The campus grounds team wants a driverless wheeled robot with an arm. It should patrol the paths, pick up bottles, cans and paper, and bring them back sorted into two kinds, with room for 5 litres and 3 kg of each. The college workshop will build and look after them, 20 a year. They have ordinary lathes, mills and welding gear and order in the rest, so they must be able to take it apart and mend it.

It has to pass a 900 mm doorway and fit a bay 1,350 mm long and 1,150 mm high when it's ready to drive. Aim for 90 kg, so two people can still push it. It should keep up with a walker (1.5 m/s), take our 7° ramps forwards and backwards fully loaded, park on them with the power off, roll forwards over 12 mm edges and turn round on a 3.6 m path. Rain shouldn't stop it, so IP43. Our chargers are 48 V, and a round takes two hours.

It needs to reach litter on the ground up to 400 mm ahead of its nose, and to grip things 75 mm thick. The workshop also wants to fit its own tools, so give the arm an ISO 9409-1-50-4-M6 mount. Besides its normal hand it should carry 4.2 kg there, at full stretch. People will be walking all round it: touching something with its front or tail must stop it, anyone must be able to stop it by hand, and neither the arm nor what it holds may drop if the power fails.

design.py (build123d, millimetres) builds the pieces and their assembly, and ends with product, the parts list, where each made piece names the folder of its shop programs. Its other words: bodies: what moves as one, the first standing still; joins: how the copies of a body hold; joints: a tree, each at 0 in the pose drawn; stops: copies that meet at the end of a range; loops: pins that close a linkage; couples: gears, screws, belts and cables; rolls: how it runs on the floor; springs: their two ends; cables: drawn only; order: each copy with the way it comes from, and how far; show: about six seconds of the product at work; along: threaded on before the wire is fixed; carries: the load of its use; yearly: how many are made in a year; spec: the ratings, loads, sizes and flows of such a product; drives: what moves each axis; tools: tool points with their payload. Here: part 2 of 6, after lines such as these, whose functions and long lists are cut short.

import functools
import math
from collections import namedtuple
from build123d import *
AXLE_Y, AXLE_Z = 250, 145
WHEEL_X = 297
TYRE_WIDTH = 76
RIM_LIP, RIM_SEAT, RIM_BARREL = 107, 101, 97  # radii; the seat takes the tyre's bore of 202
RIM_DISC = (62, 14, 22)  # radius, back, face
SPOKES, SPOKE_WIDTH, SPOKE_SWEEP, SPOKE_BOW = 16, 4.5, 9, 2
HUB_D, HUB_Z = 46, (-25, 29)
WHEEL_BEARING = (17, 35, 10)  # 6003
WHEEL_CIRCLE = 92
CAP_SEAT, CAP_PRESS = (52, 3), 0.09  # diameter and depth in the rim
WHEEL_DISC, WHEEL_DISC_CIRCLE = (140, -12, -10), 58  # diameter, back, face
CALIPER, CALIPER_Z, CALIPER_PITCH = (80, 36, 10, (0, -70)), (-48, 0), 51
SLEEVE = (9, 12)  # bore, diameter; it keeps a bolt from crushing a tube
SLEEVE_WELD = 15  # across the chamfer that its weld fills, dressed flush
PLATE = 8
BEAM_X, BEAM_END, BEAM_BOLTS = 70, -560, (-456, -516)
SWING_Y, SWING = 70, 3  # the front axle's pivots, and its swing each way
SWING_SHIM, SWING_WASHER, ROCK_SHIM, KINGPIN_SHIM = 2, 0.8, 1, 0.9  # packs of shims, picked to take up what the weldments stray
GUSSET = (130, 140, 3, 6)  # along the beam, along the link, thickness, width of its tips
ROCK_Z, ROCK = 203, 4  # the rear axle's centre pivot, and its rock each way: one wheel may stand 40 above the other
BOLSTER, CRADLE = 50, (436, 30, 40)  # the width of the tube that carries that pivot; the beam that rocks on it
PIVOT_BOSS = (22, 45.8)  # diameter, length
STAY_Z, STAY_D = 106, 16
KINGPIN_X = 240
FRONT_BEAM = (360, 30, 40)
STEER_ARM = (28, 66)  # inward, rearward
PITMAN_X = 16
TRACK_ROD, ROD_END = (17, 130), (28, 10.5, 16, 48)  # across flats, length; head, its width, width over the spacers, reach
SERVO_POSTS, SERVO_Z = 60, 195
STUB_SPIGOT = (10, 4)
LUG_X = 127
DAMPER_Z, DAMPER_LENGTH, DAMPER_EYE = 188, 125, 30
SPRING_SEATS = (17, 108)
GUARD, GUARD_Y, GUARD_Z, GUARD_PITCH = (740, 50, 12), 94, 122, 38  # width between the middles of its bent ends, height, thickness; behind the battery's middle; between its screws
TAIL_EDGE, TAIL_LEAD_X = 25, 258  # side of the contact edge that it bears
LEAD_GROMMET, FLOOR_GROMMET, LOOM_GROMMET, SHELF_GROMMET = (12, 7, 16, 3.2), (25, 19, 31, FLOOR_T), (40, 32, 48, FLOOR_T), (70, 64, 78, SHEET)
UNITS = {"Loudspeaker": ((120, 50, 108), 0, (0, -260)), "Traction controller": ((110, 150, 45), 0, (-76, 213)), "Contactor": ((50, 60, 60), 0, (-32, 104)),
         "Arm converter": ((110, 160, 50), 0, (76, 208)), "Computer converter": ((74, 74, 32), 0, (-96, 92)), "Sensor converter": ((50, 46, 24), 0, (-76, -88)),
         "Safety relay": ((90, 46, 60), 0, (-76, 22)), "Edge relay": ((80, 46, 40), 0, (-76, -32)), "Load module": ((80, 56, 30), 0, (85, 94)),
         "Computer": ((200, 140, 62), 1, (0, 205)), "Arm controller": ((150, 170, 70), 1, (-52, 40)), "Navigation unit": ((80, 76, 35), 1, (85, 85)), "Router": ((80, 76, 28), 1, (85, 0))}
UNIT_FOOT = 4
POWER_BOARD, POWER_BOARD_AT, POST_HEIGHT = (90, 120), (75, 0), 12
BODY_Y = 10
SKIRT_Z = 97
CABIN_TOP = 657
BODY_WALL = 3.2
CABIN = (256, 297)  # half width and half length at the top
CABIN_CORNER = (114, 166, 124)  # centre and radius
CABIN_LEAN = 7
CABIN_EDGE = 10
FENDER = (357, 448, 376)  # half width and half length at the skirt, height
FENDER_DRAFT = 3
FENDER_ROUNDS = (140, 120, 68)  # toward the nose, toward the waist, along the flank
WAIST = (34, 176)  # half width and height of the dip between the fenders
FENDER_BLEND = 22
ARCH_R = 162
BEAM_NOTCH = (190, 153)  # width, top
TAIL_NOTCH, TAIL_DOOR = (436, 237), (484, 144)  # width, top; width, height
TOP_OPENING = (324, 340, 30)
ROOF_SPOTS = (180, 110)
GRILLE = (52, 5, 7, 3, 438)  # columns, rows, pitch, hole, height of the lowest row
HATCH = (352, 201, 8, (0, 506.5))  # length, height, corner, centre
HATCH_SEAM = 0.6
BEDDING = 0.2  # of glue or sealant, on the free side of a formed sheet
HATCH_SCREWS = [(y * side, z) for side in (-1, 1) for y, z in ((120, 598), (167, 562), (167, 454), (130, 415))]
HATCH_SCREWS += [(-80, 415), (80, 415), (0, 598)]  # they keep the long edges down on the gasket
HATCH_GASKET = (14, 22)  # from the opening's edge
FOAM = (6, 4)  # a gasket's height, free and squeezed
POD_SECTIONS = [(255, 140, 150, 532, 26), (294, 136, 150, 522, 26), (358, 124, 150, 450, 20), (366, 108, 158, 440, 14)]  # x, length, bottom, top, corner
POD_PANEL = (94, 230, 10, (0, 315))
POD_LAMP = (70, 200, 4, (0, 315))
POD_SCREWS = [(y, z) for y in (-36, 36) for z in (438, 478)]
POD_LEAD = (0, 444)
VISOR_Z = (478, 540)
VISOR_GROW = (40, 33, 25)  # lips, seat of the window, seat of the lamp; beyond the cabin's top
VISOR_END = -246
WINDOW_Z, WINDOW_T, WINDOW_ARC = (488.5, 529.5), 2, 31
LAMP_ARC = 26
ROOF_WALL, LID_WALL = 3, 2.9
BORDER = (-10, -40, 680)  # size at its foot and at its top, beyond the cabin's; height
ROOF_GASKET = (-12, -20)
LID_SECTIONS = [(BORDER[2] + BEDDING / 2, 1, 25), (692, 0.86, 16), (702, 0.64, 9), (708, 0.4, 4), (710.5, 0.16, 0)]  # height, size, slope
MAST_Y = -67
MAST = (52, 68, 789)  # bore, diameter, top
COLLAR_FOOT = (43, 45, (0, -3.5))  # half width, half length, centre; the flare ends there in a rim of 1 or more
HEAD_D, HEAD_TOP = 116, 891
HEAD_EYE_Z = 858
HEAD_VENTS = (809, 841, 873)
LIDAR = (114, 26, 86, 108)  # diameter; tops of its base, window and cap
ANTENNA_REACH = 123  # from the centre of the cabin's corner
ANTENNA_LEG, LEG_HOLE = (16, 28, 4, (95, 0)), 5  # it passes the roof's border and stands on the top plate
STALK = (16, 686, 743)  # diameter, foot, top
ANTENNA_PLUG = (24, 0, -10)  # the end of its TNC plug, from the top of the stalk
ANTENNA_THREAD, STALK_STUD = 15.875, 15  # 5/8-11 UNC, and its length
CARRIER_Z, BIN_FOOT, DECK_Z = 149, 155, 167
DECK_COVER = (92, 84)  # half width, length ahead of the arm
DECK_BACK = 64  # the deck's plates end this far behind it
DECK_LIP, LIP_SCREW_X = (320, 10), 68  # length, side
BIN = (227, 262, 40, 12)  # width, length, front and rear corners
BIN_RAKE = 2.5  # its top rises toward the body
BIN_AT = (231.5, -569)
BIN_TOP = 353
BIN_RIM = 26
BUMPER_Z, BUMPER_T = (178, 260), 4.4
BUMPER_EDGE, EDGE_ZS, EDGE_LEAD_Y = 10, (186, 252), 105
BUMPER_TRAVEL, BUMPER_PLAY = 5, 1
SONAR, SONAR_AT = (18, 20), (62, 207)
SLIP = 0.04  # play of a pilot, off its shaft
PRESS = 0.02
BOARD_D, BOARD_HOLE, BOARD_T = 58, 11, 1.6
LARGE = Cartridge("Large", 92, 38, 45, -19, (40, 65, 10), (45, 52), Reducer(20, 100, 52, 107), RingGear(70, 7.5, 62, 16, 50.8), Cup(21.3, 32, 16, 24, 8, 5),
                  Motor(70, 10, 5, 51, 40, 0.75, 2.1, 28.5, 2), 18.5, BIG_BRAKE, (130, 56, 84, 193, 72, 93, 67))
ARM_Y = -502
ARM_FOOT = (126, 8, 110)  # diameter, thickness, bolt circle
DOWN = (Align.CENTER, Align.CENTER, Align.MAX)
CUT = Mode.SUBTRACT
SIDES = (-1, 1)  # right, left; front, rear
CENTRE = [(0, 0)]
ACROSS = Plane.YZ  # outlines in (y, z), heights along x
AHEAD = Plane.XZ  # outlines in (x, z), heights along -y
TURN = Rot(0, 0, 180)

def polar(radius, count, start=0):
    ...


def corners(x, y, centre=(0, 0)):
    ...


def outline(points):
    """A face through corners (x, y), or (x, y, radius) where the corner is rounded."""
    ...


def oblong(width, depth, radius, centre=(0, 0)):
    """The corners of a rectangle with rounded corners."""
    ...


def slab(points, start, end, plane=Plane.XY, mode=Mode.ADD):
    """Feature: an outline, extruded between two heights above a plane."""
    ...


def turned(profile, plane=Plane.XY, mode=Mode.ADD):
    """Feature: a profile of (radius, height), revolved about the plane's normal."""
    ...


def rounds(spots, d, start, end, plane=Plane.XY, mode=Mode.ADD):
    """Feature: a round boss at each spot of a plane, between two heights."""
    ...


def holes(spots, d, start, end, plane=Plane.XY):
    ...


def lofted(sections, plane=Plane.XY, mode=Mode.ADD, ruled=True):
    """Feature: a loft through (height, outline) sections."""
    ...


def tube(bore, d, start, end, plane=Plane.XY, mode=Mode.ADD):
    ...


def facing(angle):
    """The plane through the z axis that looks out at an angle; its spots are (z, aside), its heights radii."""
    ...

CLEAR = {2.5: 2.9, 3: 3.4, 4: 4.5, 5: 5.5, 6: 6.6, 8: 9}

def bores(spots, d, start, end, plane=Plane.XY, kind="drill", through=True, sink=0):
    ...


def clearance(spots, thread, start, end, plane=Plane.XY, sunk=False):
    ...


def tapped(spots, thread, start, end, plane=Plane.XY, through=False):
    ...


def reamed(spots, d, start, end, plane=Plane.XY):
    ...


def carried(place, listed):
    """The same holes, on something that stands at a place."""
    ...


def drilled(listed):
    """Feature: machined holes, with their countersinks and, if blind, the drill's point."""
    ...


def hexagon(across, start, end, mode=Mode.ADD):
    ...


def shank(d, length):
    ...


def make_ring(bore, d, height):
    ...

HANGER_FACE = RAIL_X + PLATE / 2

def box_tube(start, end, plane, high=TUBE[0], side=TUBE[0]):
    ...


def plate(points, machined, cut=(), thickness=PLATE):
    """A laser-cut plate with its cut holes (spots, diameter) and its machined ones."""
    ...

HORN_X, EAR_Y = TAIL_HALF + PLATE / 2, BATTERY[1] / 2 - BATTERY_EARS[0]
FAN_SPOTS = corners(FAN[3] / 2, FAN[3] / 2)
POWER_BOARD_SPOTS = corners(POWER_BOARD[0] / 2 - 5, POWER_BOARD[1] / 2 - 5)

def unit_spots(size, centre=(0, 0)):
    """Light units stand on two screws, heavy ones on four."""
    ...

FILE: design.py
def make_roof_post():  # hexagon standoff M5 x 20, tapped through
    with BuildPart() as post:
        hexagon(8, 0, 20)
        holes(CENTRE, 5, 0, 20)
    return post.part


def make_unit(name):
    """A bought unit in its ribbed case, with its row of keyed plugs on top and feet that are screwed down from above."""
    width, depth, height = size = UNITS[name][0]
    with BuildPart() as unit:
        slab(oblong(width, depth, 4), 0, height)
        with Locations((0, 0, height)):
            with GridLocations(10, 0, int(width / 10) - 1, 1):
                Box(4, depth, 4, align=DOWN, mode=CUT)
        slab(oblong(width - 8, 14, 2), height - 4, height + 8)
        for x, y in unit_spots(size):
            slab(oblong(24, 24, 4, (x + math.copysign(6.5, x), y + math.copysign(6.5, y))), UNIT_FOOT, height, mode=CUT)
        holes(unit_spots(size), CLEAR[4], 0, UNIT_FOOT)
    return unit.part


def make_power_board():
    with BuildPart() as board:
        slab(oblong(*POWER_BOARD, 0), 0, BOARD_T)
        holes(POWER_BOARD_SPOTS, 2.7, 0, BOARD_T)
    return board.part


# ---------------------------------------------------------------- Axles and steering

SWING_LINK, LINK_HIGH = AXLE_Y - SWING_Y - FRONT_BEAM[1] / 2, 30
BUSH_GAP = 1.1  # a bush's flange and its play
LINK_X = HANGER_FACE + SWING_SHIM + BUSH_GAP + PLATE / 2
BUSH_SEAT = reamed(CENTRE, 12, PLATE, 0)
BEAM_TOP = AXLE_Z + FRONT_BEAM[2] / 2
SERVO_POST_SPOTS = [(side * SERVO_POSTS, 0) for side in SIDES]
CRADLE_BOLTS = [(side * x, 0) for side in SIDES for x in (180, 204)]
CRADLE_FOOT = ROCK_Z - CRADLE[2] / 2
FRONT_BEAM_HOLES, CRADLE_SLEEVE_HOLES = (bores(spots, SLEEVE[1] + 0.1, FRONT_BEAM[2] / 2, -FRONT_BEAM[2] / 2, sink=SLEEVE_WELD) for spots in (SERVO_POST_SPOTS, CRADLE_BOLTS))
CRADLE_HOLES = CRADLE_SLEEVE_HOLES + bores(CENTRE, PIVOT_BOSS[0], CRADLE[1] / 2, -CRADLE[1] / 2, AHEAD)
PIVOT_BORE = reamed(CENTRE, 12, PIVOT_BOSS[1] / 2, -PIVOT_BOSS[1] / 2)
KNUCKLE_HIGH = FRONT_BEAM[2] - 2 * (BUSH_GAP + KINGPIN_SHIM)
KNUCKLE_SIDE = 30
KINGPIN_BORE = reamed(CENTRE, 12, KNUCKLE_HIGH / 2, -KNUCKLE_HIGH / 2)
STUB_SEAT = bores(CENTRE, STUB_SPIGOT[0], KNUCKLE_SIDE / 2, KNUCKLE_SIDE / 2 - STUB_SPIGOT[1] - 0.3, ACROSS, through=False)
FORK_HOLE = reamed([(KINGPIN_X, 0)], 10, PLATE, 0)
STEER_ARM_Z = AXLE_Z + 10
ROD_Z = STEER_ARM_Z + PLATE + ROD_END[2] / 2
PITMAN_Z = ROD_Z + ROD_END[2] / 2
ROD_LENGTH = KINGPIN_X - STEER_ARM[0] - PITMAN_X
STEER_ARM_HOLE = tapped([(-STEER_ARM[0], STEER_ARM[1])], 8, PLATE, 0, through=True)
ROD_THREADS = [h for side in SIDES for h in tapped(CENTRE, 10, side * TRACK_ROD[1] / 2, side * (TRACK_ROD[1] / 2 - 22))]
HORN_SPOTS, SERVO_SPOTS = polar(12, 4, 45), polar(35, 4, 45)
PITMAN_HOLES = tapped([(side * PITMAN_X, STEER_ARM[1]) for side in SIDES], 8, PLATE, 0, through=True) + clearance(HORN_SPOTS, 5, PLATE, 0)
SERVO_PLATE_HOLES = clearance(SERVO_SPOTS, 5, PLATE, 0)
SERVO_THREADS, HORN_THREADS = tapped(SERVO_SPOTS, 5, 0, 10), tapped(HORN_SPOTS, 5, 0, 10)
TRANSAXLE_THREADS = tapped(CRADLE_BOLTS, 8, CRADLE_FOOT - AXLE_Z, CRADLE_FOOT - AXLE_Z - 18)


def make_front_beam():
    with BuildPart() as beam:
        box_tube(-FRONT_BEAM[0] / 2, FRONT_BEAM[0] / 2, ACROSS, FRONT_BEAM[2])
        drilled(FRONT_BEAM_HOLES)
    return beam.part


@functools.cache
def make_fork_plate():
    heel = LUG_X - DAMPER_EYE - PLATE - 6
    return plate([(heel, -17), (KINGPIN_X + 15, -17, 14), (KINGPIN_X + 15, 17, 14), (heel, 17)], FORK_HOLE)


@functools.cache
def make_leading_link():
    half = LINK_HIGH / 2
    return plate([(-half, -half, half - 1), (SWING_LINK, -half), (SWING_LINK, half), (-half, half, half - 1)], BUSH_SEAT)


@functools.cache
def make_link_gusset():
    """Lies under its link, and takes the wheels' side load from the beam to the pivot. Both pivots share it, one by its bush's flange and one by its screw's head."""
    across, along, thickness, tip = GUSSET
    return plate([(0, 0), (0, along), (-tip, along), (-across, tip), (-across, 0)], [], [([(-42, 42)], 45)], thickness)


def make_cradle():
    """Carries the transaxle, and rocks so that both driven wheels stay down with the same load."""
    with BuildPart() as cradle:
        box_tube(-CRADLE[0] / 2, CRADLE[0] / 2, ACROSS, CRADLE[2])
        drilled(CRADLE_HOLES)
    return cradle.part


def pivot_boss_profile():
    r, end = (PIVOT_BOSS[0] - 0.1) / 2, PIVOT_BOSS[1] / 2
    return [(0, -end), (r - 0.5, -end), (r, 0.5 - end), (r, end - 0.5), (r - 0.5, end), (0, end)]


def make_pivot_boss():
    with BuildPart() as boss:
        turned(pivot_boss_profile())
        drilled(PIVOT_BORE)
    return boss.part


@functools.cache
def make_knuckle_block():
    with BuildPart() as block:
        Box(KNUCKLE_SIDE, KNUCKLE_SIDE, KNUCKLE_HIGH)
        drilled(KINGPIN_BORE + STUB_SEAT)
    return block.part


@functools.cache
def make_steering_arm():
    x, y = STEER_ARM
    return plate([(13, KNUCKLE_SIDE / 2), (8 - x, y + 15, 11), (-x - 15, y + 6, 11), (-13, KNUCKLE_SIDE / 2)], STEER_ARM_HOLE)


def axle_end(root):
    """The profile of an axle's end, about its wheel: shoulder, seat of 17 and an M12 thread."""
    seat = WHEEL_BEARING[0] / 2 - 0.005
    return [(0, root), (11, root), (11, HUB_Z[0]), (seat, HUB_Z[0]), (seat, HUB_Z[1] - 1.5), (seat - 0.5, HUB_Z[1] - 1), (6, HUB_Z[1] - 1), (6, HUB_Z[1] + 18), (4.8, HUB_Z[1] + 19.2), (0, HUB_Z[1] + 19.2)]


@functools.cache
def make_stub_axle():
    root, r = KINGPIN_X + KNUCKLE_SIDE / 2 - WHEEL_X, (STUB_SPIGOT[0] - SLIP) / 2
    tip = root - STUB_SPIGOT[1]
    with BuildPart() as stub:
        turned([(0, tip), (r - 0.5, tip), (r, tip + 0.5), (r, root), *axle_end(root)[1:]])
    return stub.part


PIN_WASHER = 2
KINGPIN_GRIP, DAMPER_GRIP, ROCK_GRIP = (gap + 2 * PLATE + 2 * PIN_WASHER for gap in (FRONT_BEAM[2], DAMPER_EYE, BOLSTER))
SWING_GRIP = SWING_SHIM + PLATE + 2


@functools.cache
def make_track_rod():
    """Its rod ends are screwed in or out to set the toe."""
    with BuildPart() as rod:
        hexagon(TRACK_ROD[0], -TRACK_ROD[1] / 2, TRACK_ROD[1] / 2)
        drilled(ROD_THREADS)
    return rod.part


@functools.cache
def make_rod_end():
    """ISO 12240-4, series K, male M10. Ball and spacers are drawn in one with it"""
    head, width, over, reach = ROD_END
    with BuildPart() as end:
        turned([(0, 0), (5, 0), *shank(10, reach)])
        rounds(CENTRE, head, -width / 2, width / 2, AHEAD)
        rounds(CENTRE, 15, 0.1 - over / 2, over / 2 - 0.1, AHEAD)
        holes(CENTRE, 10.02, -over, over, AHEAD)
    return end.part


def make_pitman_arm():
    half = [(20, -20, 18), (PITMAN_X + 13, STEER_ARM[1] + 12, 11)]
    return plate(half + [(-x, y, r) for x, y, r in half[::-1]], PITMAN_HOLES)


def make_servo_plate():
    half = [(32, -42, 16), (SERVO_POSTS + 14, -12, 10), (SERVO_POSTS + 14, 12, 10), (32, 42, 16)]
    return plate(half + [(-x, y, r) for x, y, r in half[::-1]], SERVO_PLATE_HOLES, [(CENTRE, 40), (SERVO_POST_SPOTS, CLEAR[8])])


def make_servo_post():
    return make_ring(9, 18, SERVO_Z - BEAM_TOP)


def make_steering_servo():
    with BuildPart() as servo:
        turned([(18.03, 0), (42, 0), (42, 40), (38, 42), (38, 70, 3), (0, 70), (0, 12), (18.03, 12)])
        drilled(SERVO_THREADS)
    return servo.part


def make_steering_horn():
    with BuildPart() as horn:
        rounds(CENTRE, 36, 0, SERVO_Z - PITMAN_Z + 11.9)
        drilled(HORN_THREADS)
    return horn.part


def make_transaxle():
    with BuildPart() as axle:
        rounds(CENTRE, 32, -262, 262, ACROSS)
        slab([(36, -40, 34), (-140, -40, 52), (-140, 70, 52), (-52, 70, 40), (-28, 34, 12), (36, 34, 34)], 30, 100, ACROSS)  # gears and differential
        rounds([(-85, 15)], 100, -90, 30, ACROSS)  # motor
        rounds([(-85, 15)], 84, -132, -90, ACROSS)  # brake and encoder
        slab(oblong(14, 66, 5, (-85, -10)), -136, -132, ACROSS)  # freewheel lever
        for side in SIDES:
            slab(oblong(44, 30, 2, (side * 192, 0)), -17, CRADLE_FOOT - AXLE_Z)
            holes(CENTRE, 22.06, side * 200, side * 262, ACROSS)
        drilled(TRANSAXLE_THREADS)
    return axle.part


KEY = (5, 25, 5.5)  # DIN 6885 A 5 x 5 x 25, and its floor from the axis


def key_shape(mode):
    slab(oblong(KEY[0], KEY[1], KEY[0] / 2 - 0.01), KEY[2], KEY[2] + KEY[0], ACROSS, mode)


@functools.cache
def make_half_shaft():
    with BuildPart() as shaft:
        turned(axle_end(200.1 - WHEEL_X))
        key_shape(CUT)
    return shaft.part


@functools.cache
def make_hub_key():
    with BuildPart() as key:
        key_shape(Mode.ADD)
    return key.part


DAMPER_TRAVEL = (AXLE_Y - SWING_Y) * math.sin(math.radians(SWING))


@functools.cache
def make_damper_body():
    with BuildPart() as body:
        turned([(0, 8), (7, 8), (7, SPRING_SEATS[0] - 3), (14.5, SPRING_SEATS[0] - 3), (14.5, SPRING_SEATS[0]), (9.5, SPRING_SEATS[0]), (9.5, 80), (4.03, 80),
                (4.03, 46 + DAMPER_TRAVEL), (7.03, 46 + DAMPER_TRAVEL), (7.03, 40 - DAMPER_TRAVEL), (0, 40 - DAMPER_TRAVEL)])
        tube(10.02, 22, 0.5 - DAMPER_EYE / 2, DAMPER_EYE / 2 - 0.5, ACROSS)
    return body.part


@functools.cache
def make_damper_rod():
    with BuildPart() as rod:
        turned([(0, 40), (7, 40), (7, 46), (4, 46), (4, SPRING_SEATS[1]), (14.5, SPRING_SEATS[1]), (14.5, SPRING_SEATS[1] + 3), (7, SPRING_SEATS[1] + 3), (7, DAMPER_LENGTH - 8), (0, DAMPER_LENGTH - 8)])
        tube(10.02, 22, 0.5 - DAMPER_EYE / 2, DAMPER_EYE / 2 - 0.5, ACROSS.shift_origin((0, 0, DAMPER_LENGTH)))
    return rod.part


# ---------------------------------------------------------------- Wheels; z points outward from the middle of the tyre

WHEEL_SPOTS = polar(WHEEL_CIRCLE / 2, 5, 18)
HUB_HOLES = tapped(WHEEL_SPOTS, 8, RIM_DISC[1], RIM_DISC[1] - 11, through=True)
RIM_HOLES = clearance(WHEEL_SPOTS, 8, RIM_DISC[2], RIM_DISC[1])
BEAD_Z, RIM_EDGE = TYRE_WIDTH / 2 - 6, TYRE_WIDTH / 2 - 1
CAP_FOOT = RIM_DISC[2] - CAP_SEAT[1]
RIM_PROFILE = [(HUB_D / 2 + 0.05, CAP_FOOT), (CAP_SEAT[0] / 2, CAP_FOOT), (CAP_SEAT[0] / 2, RIM_DISC[2] - 0.3), (CAP_SEAT[0] / 2 + 0.3, RIM_DISC[2]),
               (RIM_DISC[0], RIM_DISC[2]), (80, RIM_EDGE - 10), (RIM_BARREL + 1, RIM_EDGE - 8), (RIM_SEAT, RIM_EDGE), (RIM_LIP - 1, RIM_EDGE), (RIM_LIP, RIM_EDGE - 1),
               (RIM_LIP, BEAD_Z), (RIM_SEAT, BEAD_Z), (RIM_SEAT, -BEAD_Z), (RIM_LIP, -BEAD_Z), (RIM_LIP, 1 - RIM_EDGE), (RIM_LIP - 1, -RIM_EDGE), (RIM_BARREL, -RIM_EDGE), (RIM_BARREL, RIM_DISC[1]),
               (HUB_D / 2 + 1, RIM_DISC[1]), (HUB_D / 2 + 0.05, RIM_DISC[1] + 1)]


def rim_window():
    """The opening between two swept, bowed spokes."""
    corner = lambda r, side, sweep: (*polar(r, 1, sweep + side * (180 / SPOKES - math.degrees(SPOKE_WIDTH / 2 / r)))[0], 4.2)
    inner, outer = RIM_DISC[0] + 1, RIM_BARREL - 0.5
    bow = lambda side: (*corner((inner + outer) / 2, side, SPOKE_SWEEP / 2 - SPOKE_BOW)[:2], 50)
    return [corner(inner, -1, 0), bow(-1), corner(outer, -1, SPOKE_SWEEP), (*polar(outer, 1, SPOKE_SWEEP)[0], 60), corner(outer, 1, SPOKE_SWEEP), bow(1), corner(inner, 1, 0)]


@functools.cache
def make_rim():
    with BuildPart() as rim:
        turned(RIM_PROFILE)
        with BuildSketch():
            with PolarLocations(0, SPOKES):
                add(outline(rim_window()))
        extrude(amount=RIM_EDGE, mode=CUT)
        drilled(RIM_HOLES)
    return rim.part


@functools.cache
def make_tyre():
    """Foamed right through. Its bore is drawn as moulded, and stretches onto the seat."""
    side = TYRE_WIDTH / 2
    half = [(0.979 * RIM_SEAT, BEAD_Z), (RIM_LIP + 1, BEAD_Z), (RIM_LIP + 5, side, 4), (AXLE_Z, side, 18), *[p for z in (17, 7) for p in ((AXLE_Z, z + 1.5), (AXLE_Z - 3, z + 1), (AXLE_Z - 3, z - 1), (AXLE_Z, z - 1.5))]]
    with BuildPart() as tyre:
        turned(half + [(r, -z, *rest) for r, z, *rest in half[::-1]])
    return tyre.part


def hub_profile(inside, boss=0):
    r, (back, nose), face = HUB_D / 2, HUB_Z, RIM_DISC[1]
    neck = [(r, WHEEL_DISC[2]), (boss, WHEEL_DISC[2]), (boss, face - 11)] if boss else [(r, face - 11)]
    return [(r, back), *neck, (55, face - 11), (55, face), (r, face), (r, nose - 1), (r - 0.5, nose), *inside]


HUB_SEAT = (WHEEL_BEARING[1] - PRESS) / 2
REAR_HUB_PROFILE = hub_profile([(WHEEL_BEARING[0] / 2, HUB_Z[1]), (WHEEL_BEARING[0] / 2, HUB_Z[0] + 0.5), (WHEEL_BEARING[0] / 2 + 0.5, HUB_Z[0])])
KEYWAY_TOP = KEY[2] + KEY[0] + 0.3


@functools.cache
def make_front_hub():
    end = lambda z, way: [(HUB_SEAT + 0.5, z), (HUB_SEAT, z + 0.5 * way), (HUB_SEAT, z + WHEEL_BEARING[2] * way), (HUB_SEAT - 2.5, z + WHEEL_BEARING[2] * way)]
    with BuildPart() as hub:
        turned(hub_profile(end(HUB_Z[1], -1) + end(HUB_Z[0], 1)[::-1], WHEEL_DISC_CIRCLE / 2 + 6))
        drilled(HUB_HOLES + WHEEL_DISC_THREADS)
    return hub.part


WHEEL_DISC_SPOTS = polar(WHEEL_DISC_CIRCLE / 2, 5, 54)
WHEEL_DISC_THREADS = tapped(WHEEL_DISC_SPOTS, 5, WHEEL_DISC[2], WHEEL_DISC[2] + 10)
WHEEL_DISC_T = WHEEL_DISC[2] - WHEEL_DISC[1]
CALIPER_SPOTS = [(side * CALIPER_PITCH / 2, CALIPER[3][1]) for side in SIDES]
CALIPER_THREADS = tapped(CALIPER_SPOTS, 6, CALIPER_Z[0], CALIPER_Z[0] + 10)
CALIPER_LUG_HOLES = clearance(CALIPER_SPOTS, 6, PLATE, 0)


@functools.cache
def make_wheel_disc():
    with BuildPart() as disc:
        tube(HUB_D + 0.6, WHEEL_DISC[0], 0, WHEEL_DISC_T)
        holes(WHEEL_DISC_SPOTS, CLEAR[5], 0, WHEEL_DISC_T)
    return disc.part


@functools.cache
def make_caliper_lug():
    wide, y = CALIPER_PITCH / 2 + 10, CALIPER[3][1]
    half = [(13, -KNUCKLE_SIDE / 2), (13, -28, 10), (wide, y + 8, 9), (wide, y - 10, 9)]
    return plate(half + [(-x, *rest) for x, *rest in half[::-1]], CALIPER_LUG_HOLES)


@functools.cache
def make_caliper():
    """Drawn released."""
    with BuildPart() as caliper:
        slab(oblong(*CALIPER), *CALIPER_Z)
        holes(CENTRE, WHEEL_DISC[0] + 4, WHEEL_DISC[1] - 0.6, WHEEL_DISC[2] + 0.6)
        drilled(CALIPER_THREADS)
    return caliper.part


@functools.cache
def make_rear_hub():
    with BuildPart() as hub:
        turned(REAR_HUB_PROFILE)
        slab(oblong(KEYWAY_TOP, KEY[0], 0, (KEYWAY_TOP / 2, 0)), *HUB_Z, mode=CUT)
        drilled(HUB_HOLES)
    return hub.part


def make_hub_spacer():
    return make_ring(17.2, 22, HUB_Z[1] - HUB_Z[0] - 2 * WHEEL_BEARING[2])


@functools.cache
def make_hub_cap():
    """Pressed into the rim, clear of the hub: it comes off with the wheel."""
    bore, r = HUB_D / 2 + 0.5, (CAP_SEAT[0] + CAP_PRESS) / 2
    with BuildPart() as cap:
        turned([(0, 52), (19, 52), (25, 46), (25, 42), (r, 41), (r, CAP_FOOT + 0.3), (r - 0.3, CAP_FOOT), (bore, CAP_FOOT), (bore, 42), (16, 49.5), (0, 49.5)])
    return cap.part


# ---------------------------------------------------------------- Body

CABIN_BOWS = tuple(2 * math.atan2(CABIN[i] - CABIN_CORNER[2] - CABIN_CORNER[i], CABIN_CORNER[1 - i]) for i in (1, 0))  # half the arc of an end, and of a flank
PLATE_TOP = CABIN_TOP - BODY_WALL


def flare(z):
    """How far the cabin's wall stands out at a height, beyond its top."""
    return (CABIN_TOP - z) * math.tan(math.radians(CABIN_LEAN))


def cabin_plan(grow):
    """The cabin from above: bowed ends and flanks, tangent to four round corners."""
    (half_x, half_y), (x, y, r) = CABIN, CABIN_CORNER
    end, flank = CABIN_BOWS
    r += grow
    with BuildSketch(mode=Mode.PRIVATE) as plan:
        with BuildLine():
            a, b = (x + r * math.sin(end), y + r * math.cos(end)), (x + r * math.cos(flank), y + r * math.sin(flank))
            for i in SIDES:
                ThreePointArc((-a[0], i * a[1]), (0, i * (half_y + grow)), (a[0], i * a[1]))
                ThreePointArc((i * b[0], -b[1]), (i * (half_x + grow), 0), (i * b[0], b[1]))
                for j in SIDES:
                    RadiusArc((i * a[0], j * a[1]), (i * b[0], j * b[1]), i * j * r)
        make_face()
    return plan.sketch.face()


@functools.cache
def cabin_skin(depth=0.0):
    """The cabin as one solid, with its surface that far below the outer one."""
    with BuildPart(mode=Mode.PRIVATE) as cabin:
        extrude(Plane.XY.offset(SKIRT_Z + 10) * cabin_plan(-depth / math.cos(math.radians(CABIN_LEAN))), CABIN_TOP - depth - SKIRT_Z - 10, dir=(0, 0, 1))
        draft(cabin.faces().filter_by(GeomType.CYLINDER), Plane.XY.offset(CABIN_TOP), CABIN_LEAN)
        if depth < CABIN_EDGE:
            fillet(cabin.edges().group_by(Axis.Z)[-1], CABIN_EDGE - 0.75 * depth)
    return cabin.part


@functools.cache
def body_skin(depth=0.0, foot=SKIRT_Z):
    """Cabin and fenders as one solid."""
    slope = math.tan(math.radians(FENDER_DRAFT))
    half_x, half_y, top = (size - depth for size in FENDER)
    nose, waist, flank = (r - depth for r in FENDER_ROUNDS)
    half = [(half_y - slope * (foot - SKIRT_Z), foot), (half_y - slope * (top - SKIRT_Z), top, nose), (WAIST[0] + 10 + depth, top, waist), (WAIST[0] + depth, WAIST[1] - depth, WAIST[0] - 2 + depth)]
    with BuildPart(mode=Mode.PRIVATE) as body:
        slab(half + [(-y, *rest) for y, *rest in half[::-1]], -half_x, half_x, ACROSS)
        draft(body.faces().filter_by(Axis.X), Plane.XY.offset(SKIRT_Z), FENDER_DRAFT)
        fillet([e for e in body.edges() if abs(e.center().X) > 300 and e.center().Z > foot + 1], flank)
        add(cabin_skin(depth))
        seam = [e for e in body.edges() if e.center().Z < top + 1 and all(cabin_skin(depth).shell().distance_to(e @ t) < 0.01 for t in (0.2, 0.8)) and max((e @ 0).Z, (e @ 1).Z) < top + 1]
        fillet(seam, FENDER_BLEND + depth)
    return body.part


@functools.cache
def on_cabin(plane, spot):
    """The tangent plane of the cabin's wall at a spot, seen from AHEAD or from the left (ACROSS)."""
    eye = plane.from_local_coords((*spot, 600))
    point, normal = min(cabin_skin().find_intersection_points(Axis(eye, -plane.z_dir)), key=lambda hit: (hit[0] - eye).length)
    return Plane(point, x_dir=Vector(0, 0, 1).cross(normal), z_dir=normal)


def wall_holes(plane, spots, d, start=0.5, end=-BODY_WALL - 1):
    return [h for spot in spots for h in bores(CENTRE, d, start, end, on_cabin(plane, spot))]


VISOR_MIDDLE = sum(VISOR_Z) / 2
VISOR_LEAD = (0, VISOR_MIDDLE)
VISOR_SCREWS = [(40, VISOR_Z[1] - 7), (130, VISOR_Z[0] + 7), (205, VISOR_Z[1] - 7)]
STOP_SPOT, CHARGE_SPOT, SWITCH_SPOT, RESET_SPOT = (0, 596), (-60, 440), (60, 440), (0, 440)  # on the rear
FLANK_STOP = (0, 560)  # on each hatch, above its pod
VENT_SPOTS, VENT_D = [(side * 80, 594) for side in SIDES], 75  # on the rear
GLAND_SPOT = (76, 416)
SILL = Plane((FENDER[0], 0, SKIRT_Z), x_dir=(0, 1, 0), z_dir=(1, 0, math.tan(math.radians(FENDER_DRAFT))))
SILL_SPOT = [(0, STAY_Z - SKIRT_Z)]
ARCH_YS = (-AXLE_Y - BODY_Y, AXLE_Y - BODY_Y)
ARCHES = [[(y - ARCH_R, 60), (y + ARCH_R, 60), (y + ARCH_R, AXLE_Z + ARCH_R, ARCH_R - 1), (y - ARCH_R, AXLE_Z + ARCH_R, ARCH_R - 1)] for y in ARCH_YS]
NOTCH, BATTERY_NOTCH = (oblong(width, 2 * (top - SKIRT_Z), corner, (0, SKIRT_Z)) for (width, top), corner in ((BEAM_NOTCH, 0), (TAIL_NOTCH, 9)))
TAIL = Plane((0, FENDER[1], SKIRT_Z), x_dir=(-1, 0, 0), z_dir=(0, 1, math.tan(math.radians(FENDER_DRAFT))))
DOOR_SPOTS = corners(TAIL_DOOR[0] / 2 - 12, TAIL_DOOR[1] / 2 - 16, (0, TAIL_DOOR[1] / 2))
DOOR_INSERT = (5.6, 3, 9, 1.5)  # diameter, length, flange, its height
TAIL_LEAD, TAIL_SONARS = (-TAIL_LEAD_X, GUARD_Z - SKIRT_Z), [(side * 265, SONAR_AT[1] - SKIRT_Z) for side in SIDES]
GRILLE_SPOTS = [(GRILLE[2] * (i - (GRILLE[0] - 1 - row % 2) / 2), GRILLE[4] + GRILLE[2] * row) for row in range(GRILLE[1]) for i in range(GRILLE[0] - row % 2)]
GRILLE_HOLES = bores(GRILLE_SPOTS, GRILLE[3], 326, 292, AHEAD)


def body_holes():
    """The holes that are drilled square to the wall."""
    end = wall_holes(AHEAD, [(side * x, z) for side in SIDES for x, z in VISOR_SCREWS], 3.2) + wall_holes(AHEAD, [VISOR_LEAD], LEAD_GROMMET[0]) + clearance(SILL_SPOT, 5, 0.3, -BODY_WALL - 0.3, SILL)
    rear = wall_holes(AHEAD, [STOP_SPOT, CHARGE_SPOT, SWITCH_SPOT, RESET_SPOT], 22.3)  # IEC 60947-5-1 D22
    rear += [h for spot in VENT_SPOTS for h in bores(FAN_SPOTS, 5.8, 0.5, -BODY_WALL - 2, on_cabin(AHEAD, spot))]
    skirt = lambda spots, d: bores(spots, d, 0.3, -BODY_WALL - 0.3, TAIL)
    tail = skirt(DOOR_SPOTS, DOOR_INSERT[0]) + skirt(TAIL_SONARS, SONAR[0] + 0.2) + skirt([TAIL_LEAD], LEAD_GROMMET[0])
    return end + wall_holes(AHEAD, [GLAND_SPOT], 16.2) + carried(TURN, end + rear) + tail + clearance(corners(*ROOF_SPOTS), 5, CABIN_TOP, PLATE_TOP) + LEG_HOLES


def make_body():
    with BuildPart() as body:
        add(body_skin())
        add(body_skin(BODY_WALL, SKIRT_Z - 10), mode=CUT)
        for opening in (*ARCHES, oblong(*HATCH)):
            slab(opening, -400, 400, ACROSS, CUT)
        slab(NOTCH, 400, 460, AHEAD, CUT)
        slab(BATTERY_NOTCH, -460, -400, AHEAD, CUT)
        holes(VENT_SPOTS, VENT_D, -330, -280, AHEAD)
        slab(oblong(*TOP_OPENING), PLATE_TOP - 1, CABIN_TOP + 1, mode=CUT)
        drilled(body_holes())
        drilled(GRILLE_HOLES)
    return body.part

def make_battery_door():
    with BuildPart() as door:
        slab(oblong(*TAIL_DOOR, 10, (0, TAIL_DOOR[1] / 2)), 0, BODY_WALL)
        holes(DOOR_SPOTS, CLEAR[4], 0, BODY_WALL)
        for side in SIDES:
            slab(oblong(PLATE + 4, 2 * (GUARD[1] + 16), 2, (side * HORN_X, 0)), 0, BODY_WALL, mode=CUT)
    return door.part


def make_grille_mesh():
    columns, rows, pitch, _, lowest = GRILLE
    with BuildPart() as mesh:
        slab(oblong(pitch * columns + 6, pitch * rows + 6, 4, (0, lowest + pitch * (rows - 1) / 2)), 250, 330, AHEAD)
        add(cabin_skin(BODY_WALL), mode=Mode.INTERSECT)
        add(cabin_skin(BODY_WALL + 0.8), mode=CUT)
    return mesh.part


def hatch_rim(inset):
    return oblong(HATCH[0] - 2 * inset, HATCH[1] - 2 * inset, 28 - inset, HATCH[3])


@functools.cache
def make_hatch_gasket():
    """Runs inside the hatch's screws. It is drawn free, into the hatch."""
    with BuildPart() as gasket:
        slab(hatch_rim(HATCH_GASKET[0]), 200, 300, ACROSS)
        slab(hatch_rim(HATCH_GASKET[1]), 200, 300, ACROSS, CUT)
        add(cabin_skin(BODY_WALL + FOAM[1] - FOAM[0]), mode=Mode.INTERSECT)
        add(cabin_skin(BODY_WALL + FOAM[1]), mode=CUT)
    return gasket.part


HATCH_PANEL = oblong(HATCH[0] - 2 * HATCH_SEAM, HATCH[1] - 2 * HATCH_SEAM, *HATCH[2:])


def hatch_holes():
    return wall_holes(ACROSS, HATCH_SCREWS, 3.2) + wall_holes(ACROSS, POD_SCREWS, 4.5) + wall_holes(ACROSS, [POD_LEAD], LEAD_GROMMET[0]) + wall_holes(ACROSS, [FLANK_STOP], 22.3)


@functools.cache
def make_hatch():
    with BuildPart() as plug:
        slab(HATCH_PANEL, 200, 300, ACROSS)
        add(cabin_skin(), mode=Mode.INTERSECT)
    with BuildPart() as hatch:
        thicken(plug.faces().filter_by(GeomType.PLANE, reverse=True).sort_by(SortBy.AREA)[-1], -BODY_WALL)
        drilled(hatch_holes())
    return hatch.part


@functools.cache
def make_hatch_frame():
    with BuildPart() as frame:
        slab(oblong(HATCH[0] + 22, HATCH[1] + 18, 14, HATCH[3]), 200, 300, ACROSS)
        slab(hatch_rim(HATCH_GASKET[1]), 200, 300, ACROSS, CUT)
        add(cabin_skin(BODY_WALL), mode=Mode.INTERSECT)
        add(cabin_skin(BODY_WALL + 7), mode=CUT)
        for rebate, depth in ((oblong(*HATCH), BEDDING), (hatch_rim(HATCH_GASKET[0] - 0.5), FOAM[1])):
            with BuildPart(mode=CUT):
                slab(rebate, 200, 300, ACROSS)
                add(cabin_skin(BODY_WALL + depth), mode=CUT)
        for spot in HATCH_SCREWS:
            rounds(CENTRE, 8, -9, -16.5, on_cabin(ACROSS, spot))  # keeps the screw's hole blind
        drilled(wall_holes(ACROSS, HATCH_SCREWS, 2.3, 0, -14))
    return frame.part


POD_FACE = POD_SECTIONS[-1][0]


@functools.cache
def make_side_pod():
    """Hangs on its hatch, and fills the dip between the fenders."""
    section = lambda x, length, bottom, top, corner, wall: (x - wall / 3, oblong(length - 2 * wall, top - bottom - 2.4 * wall, corner - wall, (0, (top + bottom - 0.4 * wall) / 2)))
    with BuildPart() as pod:
        lofted([section(*row, 0) for row in POD_SECTIONS], ACROSS)
        lofted([section(*row, 3) for row in POD_SECTIONS[:-1]], ACROSS, CUT)
        for side in SIDES:
            slab([(262, 420), (298, 420), (298, 488), (262, 488)], *sorted((side * 28, side * 66)), AHEAD)
        add(body_skin(), mode=CUT)
        slab(oblong(POD_PANEL[0] + 0.6, POD_PANEL[1] + 0.6, *POD_PANEL[2:]), POD_FACE - 2, POD_FACE, ACROSS, CUT)
        slab(oblong(POD_LAMP[0] + 1, POD_LAMP[1] + 1, *POD_LAMP[2:]), POD_FACE - 6, POD_FACE, ACROSS, CUT)
        holes([(0, 405)], 8, POD_FACE - 12, POD_FACE, ACROSS)
        drilled(wall_holes(ACROSS, POD_SCREWS, 3.3, -1, 11))
    return pod.part


@functools.cache
def make_flat(size, thickness):
    with BuildPart() as panel:
        slab(oblong(*size), 0, thickness)
    return panel.part


def make_pod_panel():
    return make_flat(POD_PANEL, 3)


def wrapped(inner, outer, bottom, top, arc):
    """A strip that runs across the cabin's front and so many degrees round its corners."""
    x, y, _ = CABIN_CORNER
    far = (x + 400 * math.sin(math.radians(arc)), -y - 400 * math.cos(math.radians(arc)))
    with BuildPart(mode=Mode.PRIVATE) as strip:
        with BuildSketch(Plane.XY.offset(bottom)):
            add(cabin_plan(outer))
            add(cabin_plan(inner), mode=CUT)
            add(outline([(x, -y), far, (-far[0], far[1]), (-x, -y)]), mode=Mode.INTERSECT)
        extrude(amount=top - bottom, dir=(0, 0, 1))
    return strip.part


@functools.cache
def make_left_visor():
    """Half of the lamp's surround."""
    lips, window, lamp = VISOR_GROW
    with BuildPart() as visor:
        extrude(Plane.XY.offset(VISOR_Z[0]) * cabin_plan(lips), VISOR_Z[1] - VISOR_Z[0], dir=(0, 0, 1))
        fillet(visor.edges().filter_by(GeomType.CIRCLE), 7)
        turned([(0, -1), (LEAD_GROMMET[2] / 2 + 1, -1), (LEAD_GROMMET[2] / 2 + 1, 3), (4, 3), (4, 9), (0, 9)], on_cabin(AHEAD, VISOR_LEAD), CUT)  # room for the grommet, and the lead's way
        slab([(-400, VISOR_Z[0] - 1), (VISOR_END, VISOR_Z[0] - 1, 12), (VISOR_END, VISOR_MIDDLE - 14, 3), (VISOR_END - 12, VISOR_MIDDLE - 10, 3), (VISOR_END - 12, VISOR_MIDDLE + 10, 3),
              (VISOR_END, VISOR_MIDDLE + 14, 3), (VISOR_END, VISOR_Z[1] + 1, 12), (-400, VISOR_Z[1] + 1)], 0.1, 400, ACROSS, Mode.INTERSECT)
        add(cabin_skin(), mode=CUT)
        add(wrapped(window, lips + 5, WINDOW_Z[0] - 0.5, WINDOW_Z[1] + 0.5, 42), mode=CUT)
        add(wrapped(lamp, lips, WINDOW_Z[0] + 4.5, WINDOW_Z[1] - 4.5, LAMP_ARC + 1), mode=CUT)
        drilled(wall_holes(AHEAD, VISOR_SCREWS, 2.3, -1, 11))
    return visor.part


@functools.cache
def make_right_visor():
    with BuildPart() as visor:
        mirror(make_left_visor(), Plane.YZ)
    return visor.part


@functools.cache
def make_window():
    return wrapped(VISOR_GROW[1], VISOR_GROW[1] + WINDOW_T, *WINDOW_Z, WINDOW_ARC)


@functools.cache
def make_lamp_strip():
    return wrapped(VISOR_GROW[2], VISOR_GROW[2] + 3, WINDOW_Z[0] + 5.5, WINDOW_Z[1] - 5.5, LAMP_ARC)


FITTING_DEPTHS = {"stop": 47, "switch": 38, "charger": 38, "short": 20}


def panel_fitting(head, depth):
    """A fitting for a D22 panel hole: its head, and its M22 barrel."""
    with BuildPart() as fitting:
        turned([*head, (head[-1][0], 0), (11, 0), (11, -14), (10, -14), (10, -depth), (0, -depth)])
    return fitting.part


@functools.cache
def make_stop_button():
    return panel_fitting([(0, 39), (20, 37, 5), (20, 28), (12, 25), (12, 20), (9, 20), (9, 11), (14.75, 11)], FITTING_DEPTHS["short"])


@functools.cache
def make_stop_contacts():
    with BuildPart() as contacts:
        slab(oblong(20, 38, 1), -FITTING_DEPTHS["stop"], -FITTING_DEPTHS["short"])
    return contacts.part


def make_arm_socket():
    """Shuts the arm's foot from below; drawn with its angled plug."""
    return panel_fitting([(0, 28), (12, 28, 3), (12, 4), (14.5, 3)], FITTING_DEPTHS["short"])


def make_panel_socket():
    return panel_fitting([(0, 1), (9, 1), (9, 8), (11, 8), (11, 3), (14.5, 3)], FITTING_DEPTHS["charger"])


@functools.cache
def make_push_button():
    return panel_fitting([(0, 6), (9, 6), (9, 4), (13, 4), (14.5, 2)], FITTING_DEPTHS["switch"])


# ---------------------------------------------------------------- Roof, mast and antennas

BORDER_FOOT = CABIN_TOP + FOAM[1]
BORDER_SLOPE = math.atan2(BORDER[2] - BORDER_FOOT, BORDER[0] - BORDER[1])
ANTENNA_CORNERS = [Pos(side * CABIN_CORNER[0], CABIN_CORNER[1]) * Rot(0, 0, 90 - side * 45) for side in SIDES]
# The antenna's lead and its leg's screws, seen from the centre of a corner with x running outward
ANTENNA_LEAD = [ANTENNA_LEG[3]]
LEG_SCREWS = [(ANTENNA_LEG[3][0], side * 9) for side in SIDES]
LEG_HOLES = [h for corner in ANTENNA_CORNERS for h in carried(corner, bores(LEG_SCREWS + ANTENNA_LEAD, LEG_HOLE, CABIN_TOP, PLATE_TOP))]
LEG_WINDOW = oblong(ANTENNA_LEG[0] + 2, ANTENNA_LEG[1] + 2, ANTENNA_LEG[2] + 1, ANTENNA_LEG[3])
BORDER_HOLES = clearance(corners(*ROOF_SPOTS), 5, BORDER[2], BORDER[2] - ROOF_WALL)


@functools.cache
def border_skin(depth=0.0, foot=BORDER_FOOT):
    grow = lambda z: BORDER[0] - (z - BORDER_FOOT) / math.tan(BORDER_SLOPE) - depth / math.sin(BORDER_SLOPE)
    with BuildPart(mode=Mode.PRIVATE) as skin:
        loft([Plane.XY.offset(z) * cabin_plan(grow(z)) for z in (foot, BORDER[2] - depth)], ruled=True)
        fillet(skin.edges().group_by(Axis.Z)[-1], 7 - depth)
    return skin.part


def make_roof_border():
    with BuildPart() as border:
        add(border_skin())
        add(border_skin(ROOF_WALL, CABIN_TOP - 6), mode=CUT)
        slab(oblong(*TOP_OPENING), CABIN_TOP, BORDER[2] + 1, mode=CUT)
        for corner in ANTENNA_CORNERS:
            slab(LEG_WINDOW, CABIN_TOP, BORDER[2] + 1, Plane(corner), CUT)
        drilled(BORDER_HOLES)
    return border.part


def make_roof_gasket():
    """Drawn free, into the border's rim."""
    with BuildPart() as gasket:
        with BuildSketch(Plane.XY.offset(CABIN_TOP)):
            add(cabin_plan(ROOF_GASKET[0]))
            add(cabin_plan(ROOF_GASKET[1]), mode=CUT)
        extrude(amount=FOAM[0], dir=(0, 0, 1))
    return gasket.part


@functools.cache
def lid_skin(depth=0.0):
    with BuildPart(mode=Mode.PRIVATE) as skin:
        loft([Plane.XY.offset(z - depth / math.cos(math.radians(slope))) * cabin_plan(BORDER[1] - 2).scale(size) for z, size, slope in LID_SECTIONS])
    return skin.part


def make_roof_lid():
    with BuildPart() as lid:
        add(lid_skin())
        add(lid_skin(LID_WALL), mode=CUT)
        holes([(0, MAST_Y)], MAST[1] + 2, BORDER[2], MAST[2])
    return lid.part


MAST_SPOTS = polar((MAST[0] + MAST[1]) / 4, 4, 45)
MAST_HOLES = tapped(MAST_SPOTS, 4, PLATE_TOP, PLATE_TOP + 9) + tapped(MAST_SPOTS, 4, MAST[2], MAST[2] - 9)


def make_mast():
    with BuildPart() as mast:
        tube(MAST[0], MAST[1], PLATE_TOP, MAST[2])
        drilled(MAST_HOLES)
    return mast.part


def make_mast_collar():
    """Flares the mast into the roof, and sheds the rain."""
    r = MAST[1] / 2 + 0.1
    with BuildPart() as collar:
        turned([(r, 690), (r + 15, 690), (r + 15, 709), (r + 2, 713, 14), (r + 1.5, 728), (r, 728)])
        with BuildSketch():
            with Locations(COLLAR_FOOT[2]):
                Ellipse(*COLLAR_FOOT[:2])
        extrude(amount=MAST[2], mode=Mode.INTERSECT)
        add(lid_skin().moved(Pos(0, -MAST_Y, 2 * BEDDING)), mode=CUT)
    return collar.part


HEAD_FLOOR = MAST[2] + 5
HEAD_ANGLES = (45, 135, 225, 315)
HEAD_SCREW_R = HEAD_D / 2 - 2
LIDAR_PLATE = (HEAD_D - 10.4, 12)
LIDAR_SPOTS = polar(40, 4)
HEAD_SCREW_HOLES = [h for a in HEAD_ANGLES for h in clearance([(HEAD_TOP - 6, 0)], 3, HEAD_SCREW_R, HEAD_SCREW_R - 4, facing(a))]
LIDAR_SCREW_HOLES = clearance(LIDAR_SPOTS, 4, HEAD_TOP - LIDAR_PLATE[1], HEAD_TOP)
LIDAR_PLATE_HOLES = LIDAR_SCREW_HOLES + [h for a in HEAD_ANGLES for h in tapped([(HEAD_TOP - 6, 0)], 3, LIDAR_PLATE[0] / 2, LIDAR_PLATE[0] / 2 - 8, facing(a))]
LIDAR_THREADS = tapped(LIDAR_SPOTS, 4, 0, 9)


def make_mast_head():
    r = HEAD_D / 2
    with BuildPart() as head:
        turned([(22, MAST[2]), (r, MAST[2], 3), (r - 0.5, HEAD_TOP), (22, HEAD_TOP)])
        lofted([(r - 8, oblong(48, 72, 8, (0, 853))), (r + 5, oblong(38, 62, 6, (0, 855)))], AHEAD)
        turned([(0, HEAD_FLOOR), (r - 4.5, HEAD_FLOOR), (r - 5, HEAD_TOP), (0, HEAD_TOP)], mode=CUT)
        rounds([(0, HEAD_EYE_Z)], 28, r - 24, r - 2, AHEAD)
        holes([(0, HEAD_EYE_Z)], 19.2, 0, r + 6, AHEAD)
        for z in HEAD_VENTS:
            slab(oblong(52, 5, 0, (0, z)), -r - 1, r + 1, ACROSS, CUT)
        for side in SIDES:  # a baffle and a drain behind the vents
            slab(oblong(2, 86, 0, (side * 34, 0)), HEAD_FLOOR, HEAD_TOP - LIDAR_PLATE[1] - 0.6)
            holes([(side * 45, 0)], 4, MAST[2], HEAD_FLOOR)
        for angle in HEAD_ANGLES:
            slab(oblong(30, 8, 3, (HEAD_TOP, 0)), HEAD_SCREW_R, r + 1, facing(angle), CUT)
        holes(MAST_SPOTS, CLEAR[4], MAST[2], HEAD_FLOOR)
        drilled(HEAD_SCREW_HOLES)
    return head.part


def make_lidar_plate():
    with BuildPart() as plate:
        tube(64, LIDAR_PLATE[0], HEAD_TOP - LIDAR_PLATE[1], HEAD_TOP)
        chamfer(plate.edges().filter_by(GeomType.CIRCLE), 0.5)
        drilled(LIDAR_PLATE_HOLES)
    return plate.part


def make_lidar_base():
    with BuildPart() as base:
        turned([(0, 0), (LIDAR[0] / 2, 0), (LIDAR[0] / 2, LIDAR[1], 1), (0, LIDAR[1])])
        drilled(LIDAR_THREADS)
    return base.part


def make_lidar_window():
    with BuildPart() as window:
        rounds(CENTRE, LIDAR[0] - 1, LIDAR[1], LIDAR[2])
    return window.part


def make_lidar_cap():
    with BuildPart() as cap:
        turned([(0, LIDAR[2]), (LIDAR[0] / 2, LIDAR[2]), (LIDAR[0] / 2, LIDAR[3], 6), (0, LIDAR[3] + 3)])
    return cap.part


@functools.cache
def make_round_sensor(d, length):
    """A barrel camera, ultrasonic sensor or spot lamp, with its face on z = 0."""
    with BuildPart() as sensor:
        turned([(0, -0.6), (d / 2 - 2.5, -0.6), (d / 2 - 2, 0), (d / 2, 0), (d / 2, -length), (0, -length)])
    return sensor.part


STALK_SPOT = [(ANTENNA_REACH, 0)]
STALK_THREAD = tapped(CENTRE, 6, STALK[1], STALK[1] + 10)


@functools.cache
def make_antenna_foot():
    """Sealant closes the gap to the border and that round the lead, and holds the lead's bush."""
    heel, toe = ANTENNA_LEG[3][0] - 11, ANTENNA_REACH + 13
    with BuildPart() as foot:
        slab([(heel, -19, 7), (toe, -13, 12), (toe, 13, 12), (heel, 19, 7)], CABIN_TOP + 9, STALK[1])
        fillet(foot.edges().group_by(Axis.Z)[-1], 3)
        add(border_skin(-2 * BEDDING).moved(ANTENNA_CORNERS[1].inverse()), mode=CUT)
        slab(oblong(*ANTENNA_LEG), CABIN_TOP, STALK[1] - 3)
        holes(STALK_SPOT, CLEAR[6], CABIN_TOP, STALK[1])
        holes(STALK_SPOT, 11, CABIN_TOP, STALK[1] - 12)
        holes(ANTENNA_LEAD, LEG_HOLE, CABIN_TOP, STALK[1])
        holes(LEG_SCREWS, 3.3, CABIN_TOP, CABIN_TOP + 19)
    return foot.part


STALK_PROFILE = [(0, STALK[1]), (STALK[0] / 2 - 0.5, STALK[1]), (STALK[0] / 2, STALK[1] + 0.5), (STALK[0] / 2, STALK[2] - 20), (ANTENNA_THREAD / 2, STALK[2] - 19), (ANTENNA_THREAD / 2, STALK[2] - 1.5),
                 (ANTENNA_THREAD / 2 - 1.5, STALK[2]), (0, STALK[2])]


@functools.cache
def make_antenna_stalk():
    with BuildPart() as stalk:
        turned(STALK_PROFILE)
        drilled(STALK_THREAD)
    return stalk.part


@functools.cache
def make_antenna_base():
    with BuildPart() as base:
        turned([(0, 0), (ANTENNA_THREAD / 2, 0), (ANTENNA_THREAD / 2, -12), (17, -12), (24, 14, 16), (74, 27), (74, 30), (0, 30)])
        rounds([ANTENNA_PLUG[:2]], 11, ANTENNA_PLUG[2], 20)
    return base.part


@functools.cache
def make_antenna_dome():
    with BuildPart() as dome:
        turned([(0, 30), (75, 30), (75, 36, 5), (34, 51, 150), (0, 51)])
    return dome.part


# ---------------------------------------------------------------- Deck and bins

BIN_SPOTS = corners(55, 70)
DECK_BOLTS = [(side * BEAM_X, y - ARM_Y) for side in SIDES for y in BEAM_BOLTS]
COVER_SPOTS = [(side * x, y) for side in SIDES for x, y in ((56, -66), (46, 54))]
# The deck's plates and its cover are drawn about the arm's axis
LIP_AT, LIP_SPOTS = Pos(0, DECK_LIP[1] / 2 - DECK_COVER[1]), [(side * LIP_SCREW_X, 0) for side in SIDES]
LIP_HOLES = clearance(LIP_SPOTS, 3, -DECK_LIP[1] / 2, DECK_LIP[1] / 2)
CARRIER_HOLES = (tapped([(side * BIN_AT[0] + x, BIN_AT[1] - ARM_Y + y) for side in SIDES for x, y in BIN_SPOTS], 5, BIN_FOOT - CARRIER_Z, 0, through=True)
                 + carried(LIP_AT, tapped(LIP_SPOTS, 3, BIN_FOOT - CARRIER_Z, 0, through=True)))
DECK_HOLES = tapped(polar(ARM_FOOT[2] / 2, 6, 90), 5, DECK_Z - BIN_FOOT, 0, through=True) + tapped(DECK_BOLTS, 8, DECK_Z - BIN_FOOT, 0, through=True) + clearance(COVER_SPOTS, 4, DECK_Z - BIN_FOOT, 0)


def make_bin_carrier():
    half = [(DECK_COVER[0] + 8, DECK_BACK, 10), (200, 20, 40), (304, 20, 15), (304, -154, 15), (DECK_LIP[0] / 2, -154, 15), (DECK_LIP[0] / 2, -DECK_COVER[1], 20)]
    with BuildPart() as carrier:
        slab(half + [(-x, y, r) for x, y, r in half[::-1]], 0, BIN_FOOT - CARRIER_Z)
        for side in SIDES:
            slab(oblong(84, 116, 15, (side * BIN_AT[0], BIN_AT[1] - ARM_Y)), 0, 6, mode=CUT)
            holes([(side * 132, -20)], 50, 0, 6)
        holes(CENTRE, 22.5, 0, 6)
        holes(DECK_BOLTS, CLEAR[8], 0, 6)
        holes(COVER_SPOTS, 10, 0, 6)
        drilled(CARRIER_HOLES)
    return carrier.part


def make_deck_lip():
    """Runs under the carrier's front edge from bin to bin, and shields the leads behind it."""
    length, side = DECK_LIP
    with BuildPart() as lip:
        Box(length, side, side)
        drilled(LIP_HOLES)
    return lip.part


def make_deck_plate():
    half, nose = DECK_COVER
    with BuildPart() as deck:
        slab([(half, DECK_BACK, 10), (half, -nose, 30), (-half, -nose, 30), (-half, DECK_BACK, 10)], 0, DECK_Z - BIN_FOOT)
        holes(CENTRE, LARGE.seat - 6, 0, DECK_Z - BIN_FOOT)
        drilled(DECK_HOLES)
    return deck.part


def make_deck_cover():
    half, nose = DECK_COVER
    plan = lambda inset, back=62: [(half - inset, back), (half - inset, inset - nose, 30 - inset), (inset - half, inset - nose, 30 - inset), (inset - half, back)]
    with BuildPart() as cover:
        slab(plan(0), 9, 28)
        fillet([e for e in cover.edges().group_by(Axis.Z)[-1] if e.center().Y < 60], 9)
        slab(plan(6), 0, 9)
        slab(plan(9, 70), 0, 25, mode=CUT)
        rounds(COVER_SPOTS, 11, 0, 25)
        holes(COVER_SPOTS, 3.3, 0, 16)
        turned([(0, 24), (47.5, 24), (47.5, 26), (52, 28), (0, 28)], mode=CUT)
    return cover.part


def bin_plan(inset):
    front, rear = (corner - min(inset, 4) for corner in BIN[2:])
    blend = max(inset - 4, 0) / 2
    return [(x, y, front - blend if y < 0 else rear + blend) for x, y in oblong(BIN[0] - 2 * inset, BIN[1] - 2 * inset, 0)]


BIN_MOUTH = Plane((0, 0, BIN_TOP), x_dir=(1, 0, 0), z_dir=(0, -math.tan(math.radians(BIN_RAKE)), 1))


def bin_loft(level, raked, mode=Mode.ADD):
    """Feature: a loft through level sections (height, inset) and raked ones (depth below the mouth, inset)."""
    loft([Plane.XY.offset(z) * outline(bin_plan(inset)) for z, inset in level] + [BIN_MOUTH.offset(-depth) * outline(bin_plan(inset)) for depth, inset in raked], ruled=True, mode=mode)


def bin_wrap(outer, inner, bottom, top, beyond=0):
    """A strip between two insets, round the bin's front and along both flanks to its rear corners, or so far beyond."""
    with BuildPart(mode=Mode.PRIVATE) as strip:
        slab(bin_plan(outer), bottom, top)
        slab(bin_plan(inner), bottom, top, mode=CUT)
        slab(oblong(BIN[0] - 2 * inner, BIN[1], 0, (0, BIN[1] / 2)), bottom, top, mode=CUT)
        slab(oblong(2 * BIN[0], 2 * (BIN[3] - beyond), 0, (0, BIN[1] / 2)), bottom, top, mode=CUT)
    return strip.part


@functools.cache
def make_bin_housing():
    low, high, wall = BUMPER_Z[0] - BUMPER_PLAY, BUMPER_Z[1] + BUMPER_PLAY, 2.5
    with BuildPart() as housing:
        bin_loft([(BIN_FOOT, 12), (BIN_FOOT + 7, 3), (low - 1, 0)], [(32, 0), (22, 2), (3, 14), (0, 19)])
        bin_loft([(BIN_FOOT + 3, 14), (BIN_FOOT + 9, 6), (low - 1, wall)], [(30, 3), (7, 17), (6, BIN_RIM), (-1, BIN_RIM)], CUT)
        add(bin_wrap(2, BUMPER_EDGE + wall, low - wall, high + wall, BIN[3] - wall))
        add(bin_wrap(-BUMPER_T, BUMPER_EDGE, low, high, BUMPER_TRAVEL), mode=CUT)
        holes([(EDGE_LEAD_Y, z) for z in EDGE_ZS], 5, -BIN[0], BIN[0], ACROSS)
        slab(bin_plan(BIN_RIM - 3.5), -2, 1, BIN_MOUTH, CUT)
        holes(BIN_SPOTS, CLEAR[5], BIN_FOOT, BIN_FOOT + 3)
        slab(oblong(76, 108, 12), BIN_FOOT, BIN_FOOT + 3, mode=CUT)  # drain and cable way
        holes([(side * SONAR_AT[0], SONAR_AT[1]) for side in SIDES], 20, 100, BIN[1], AHEAD)
    return housing.part
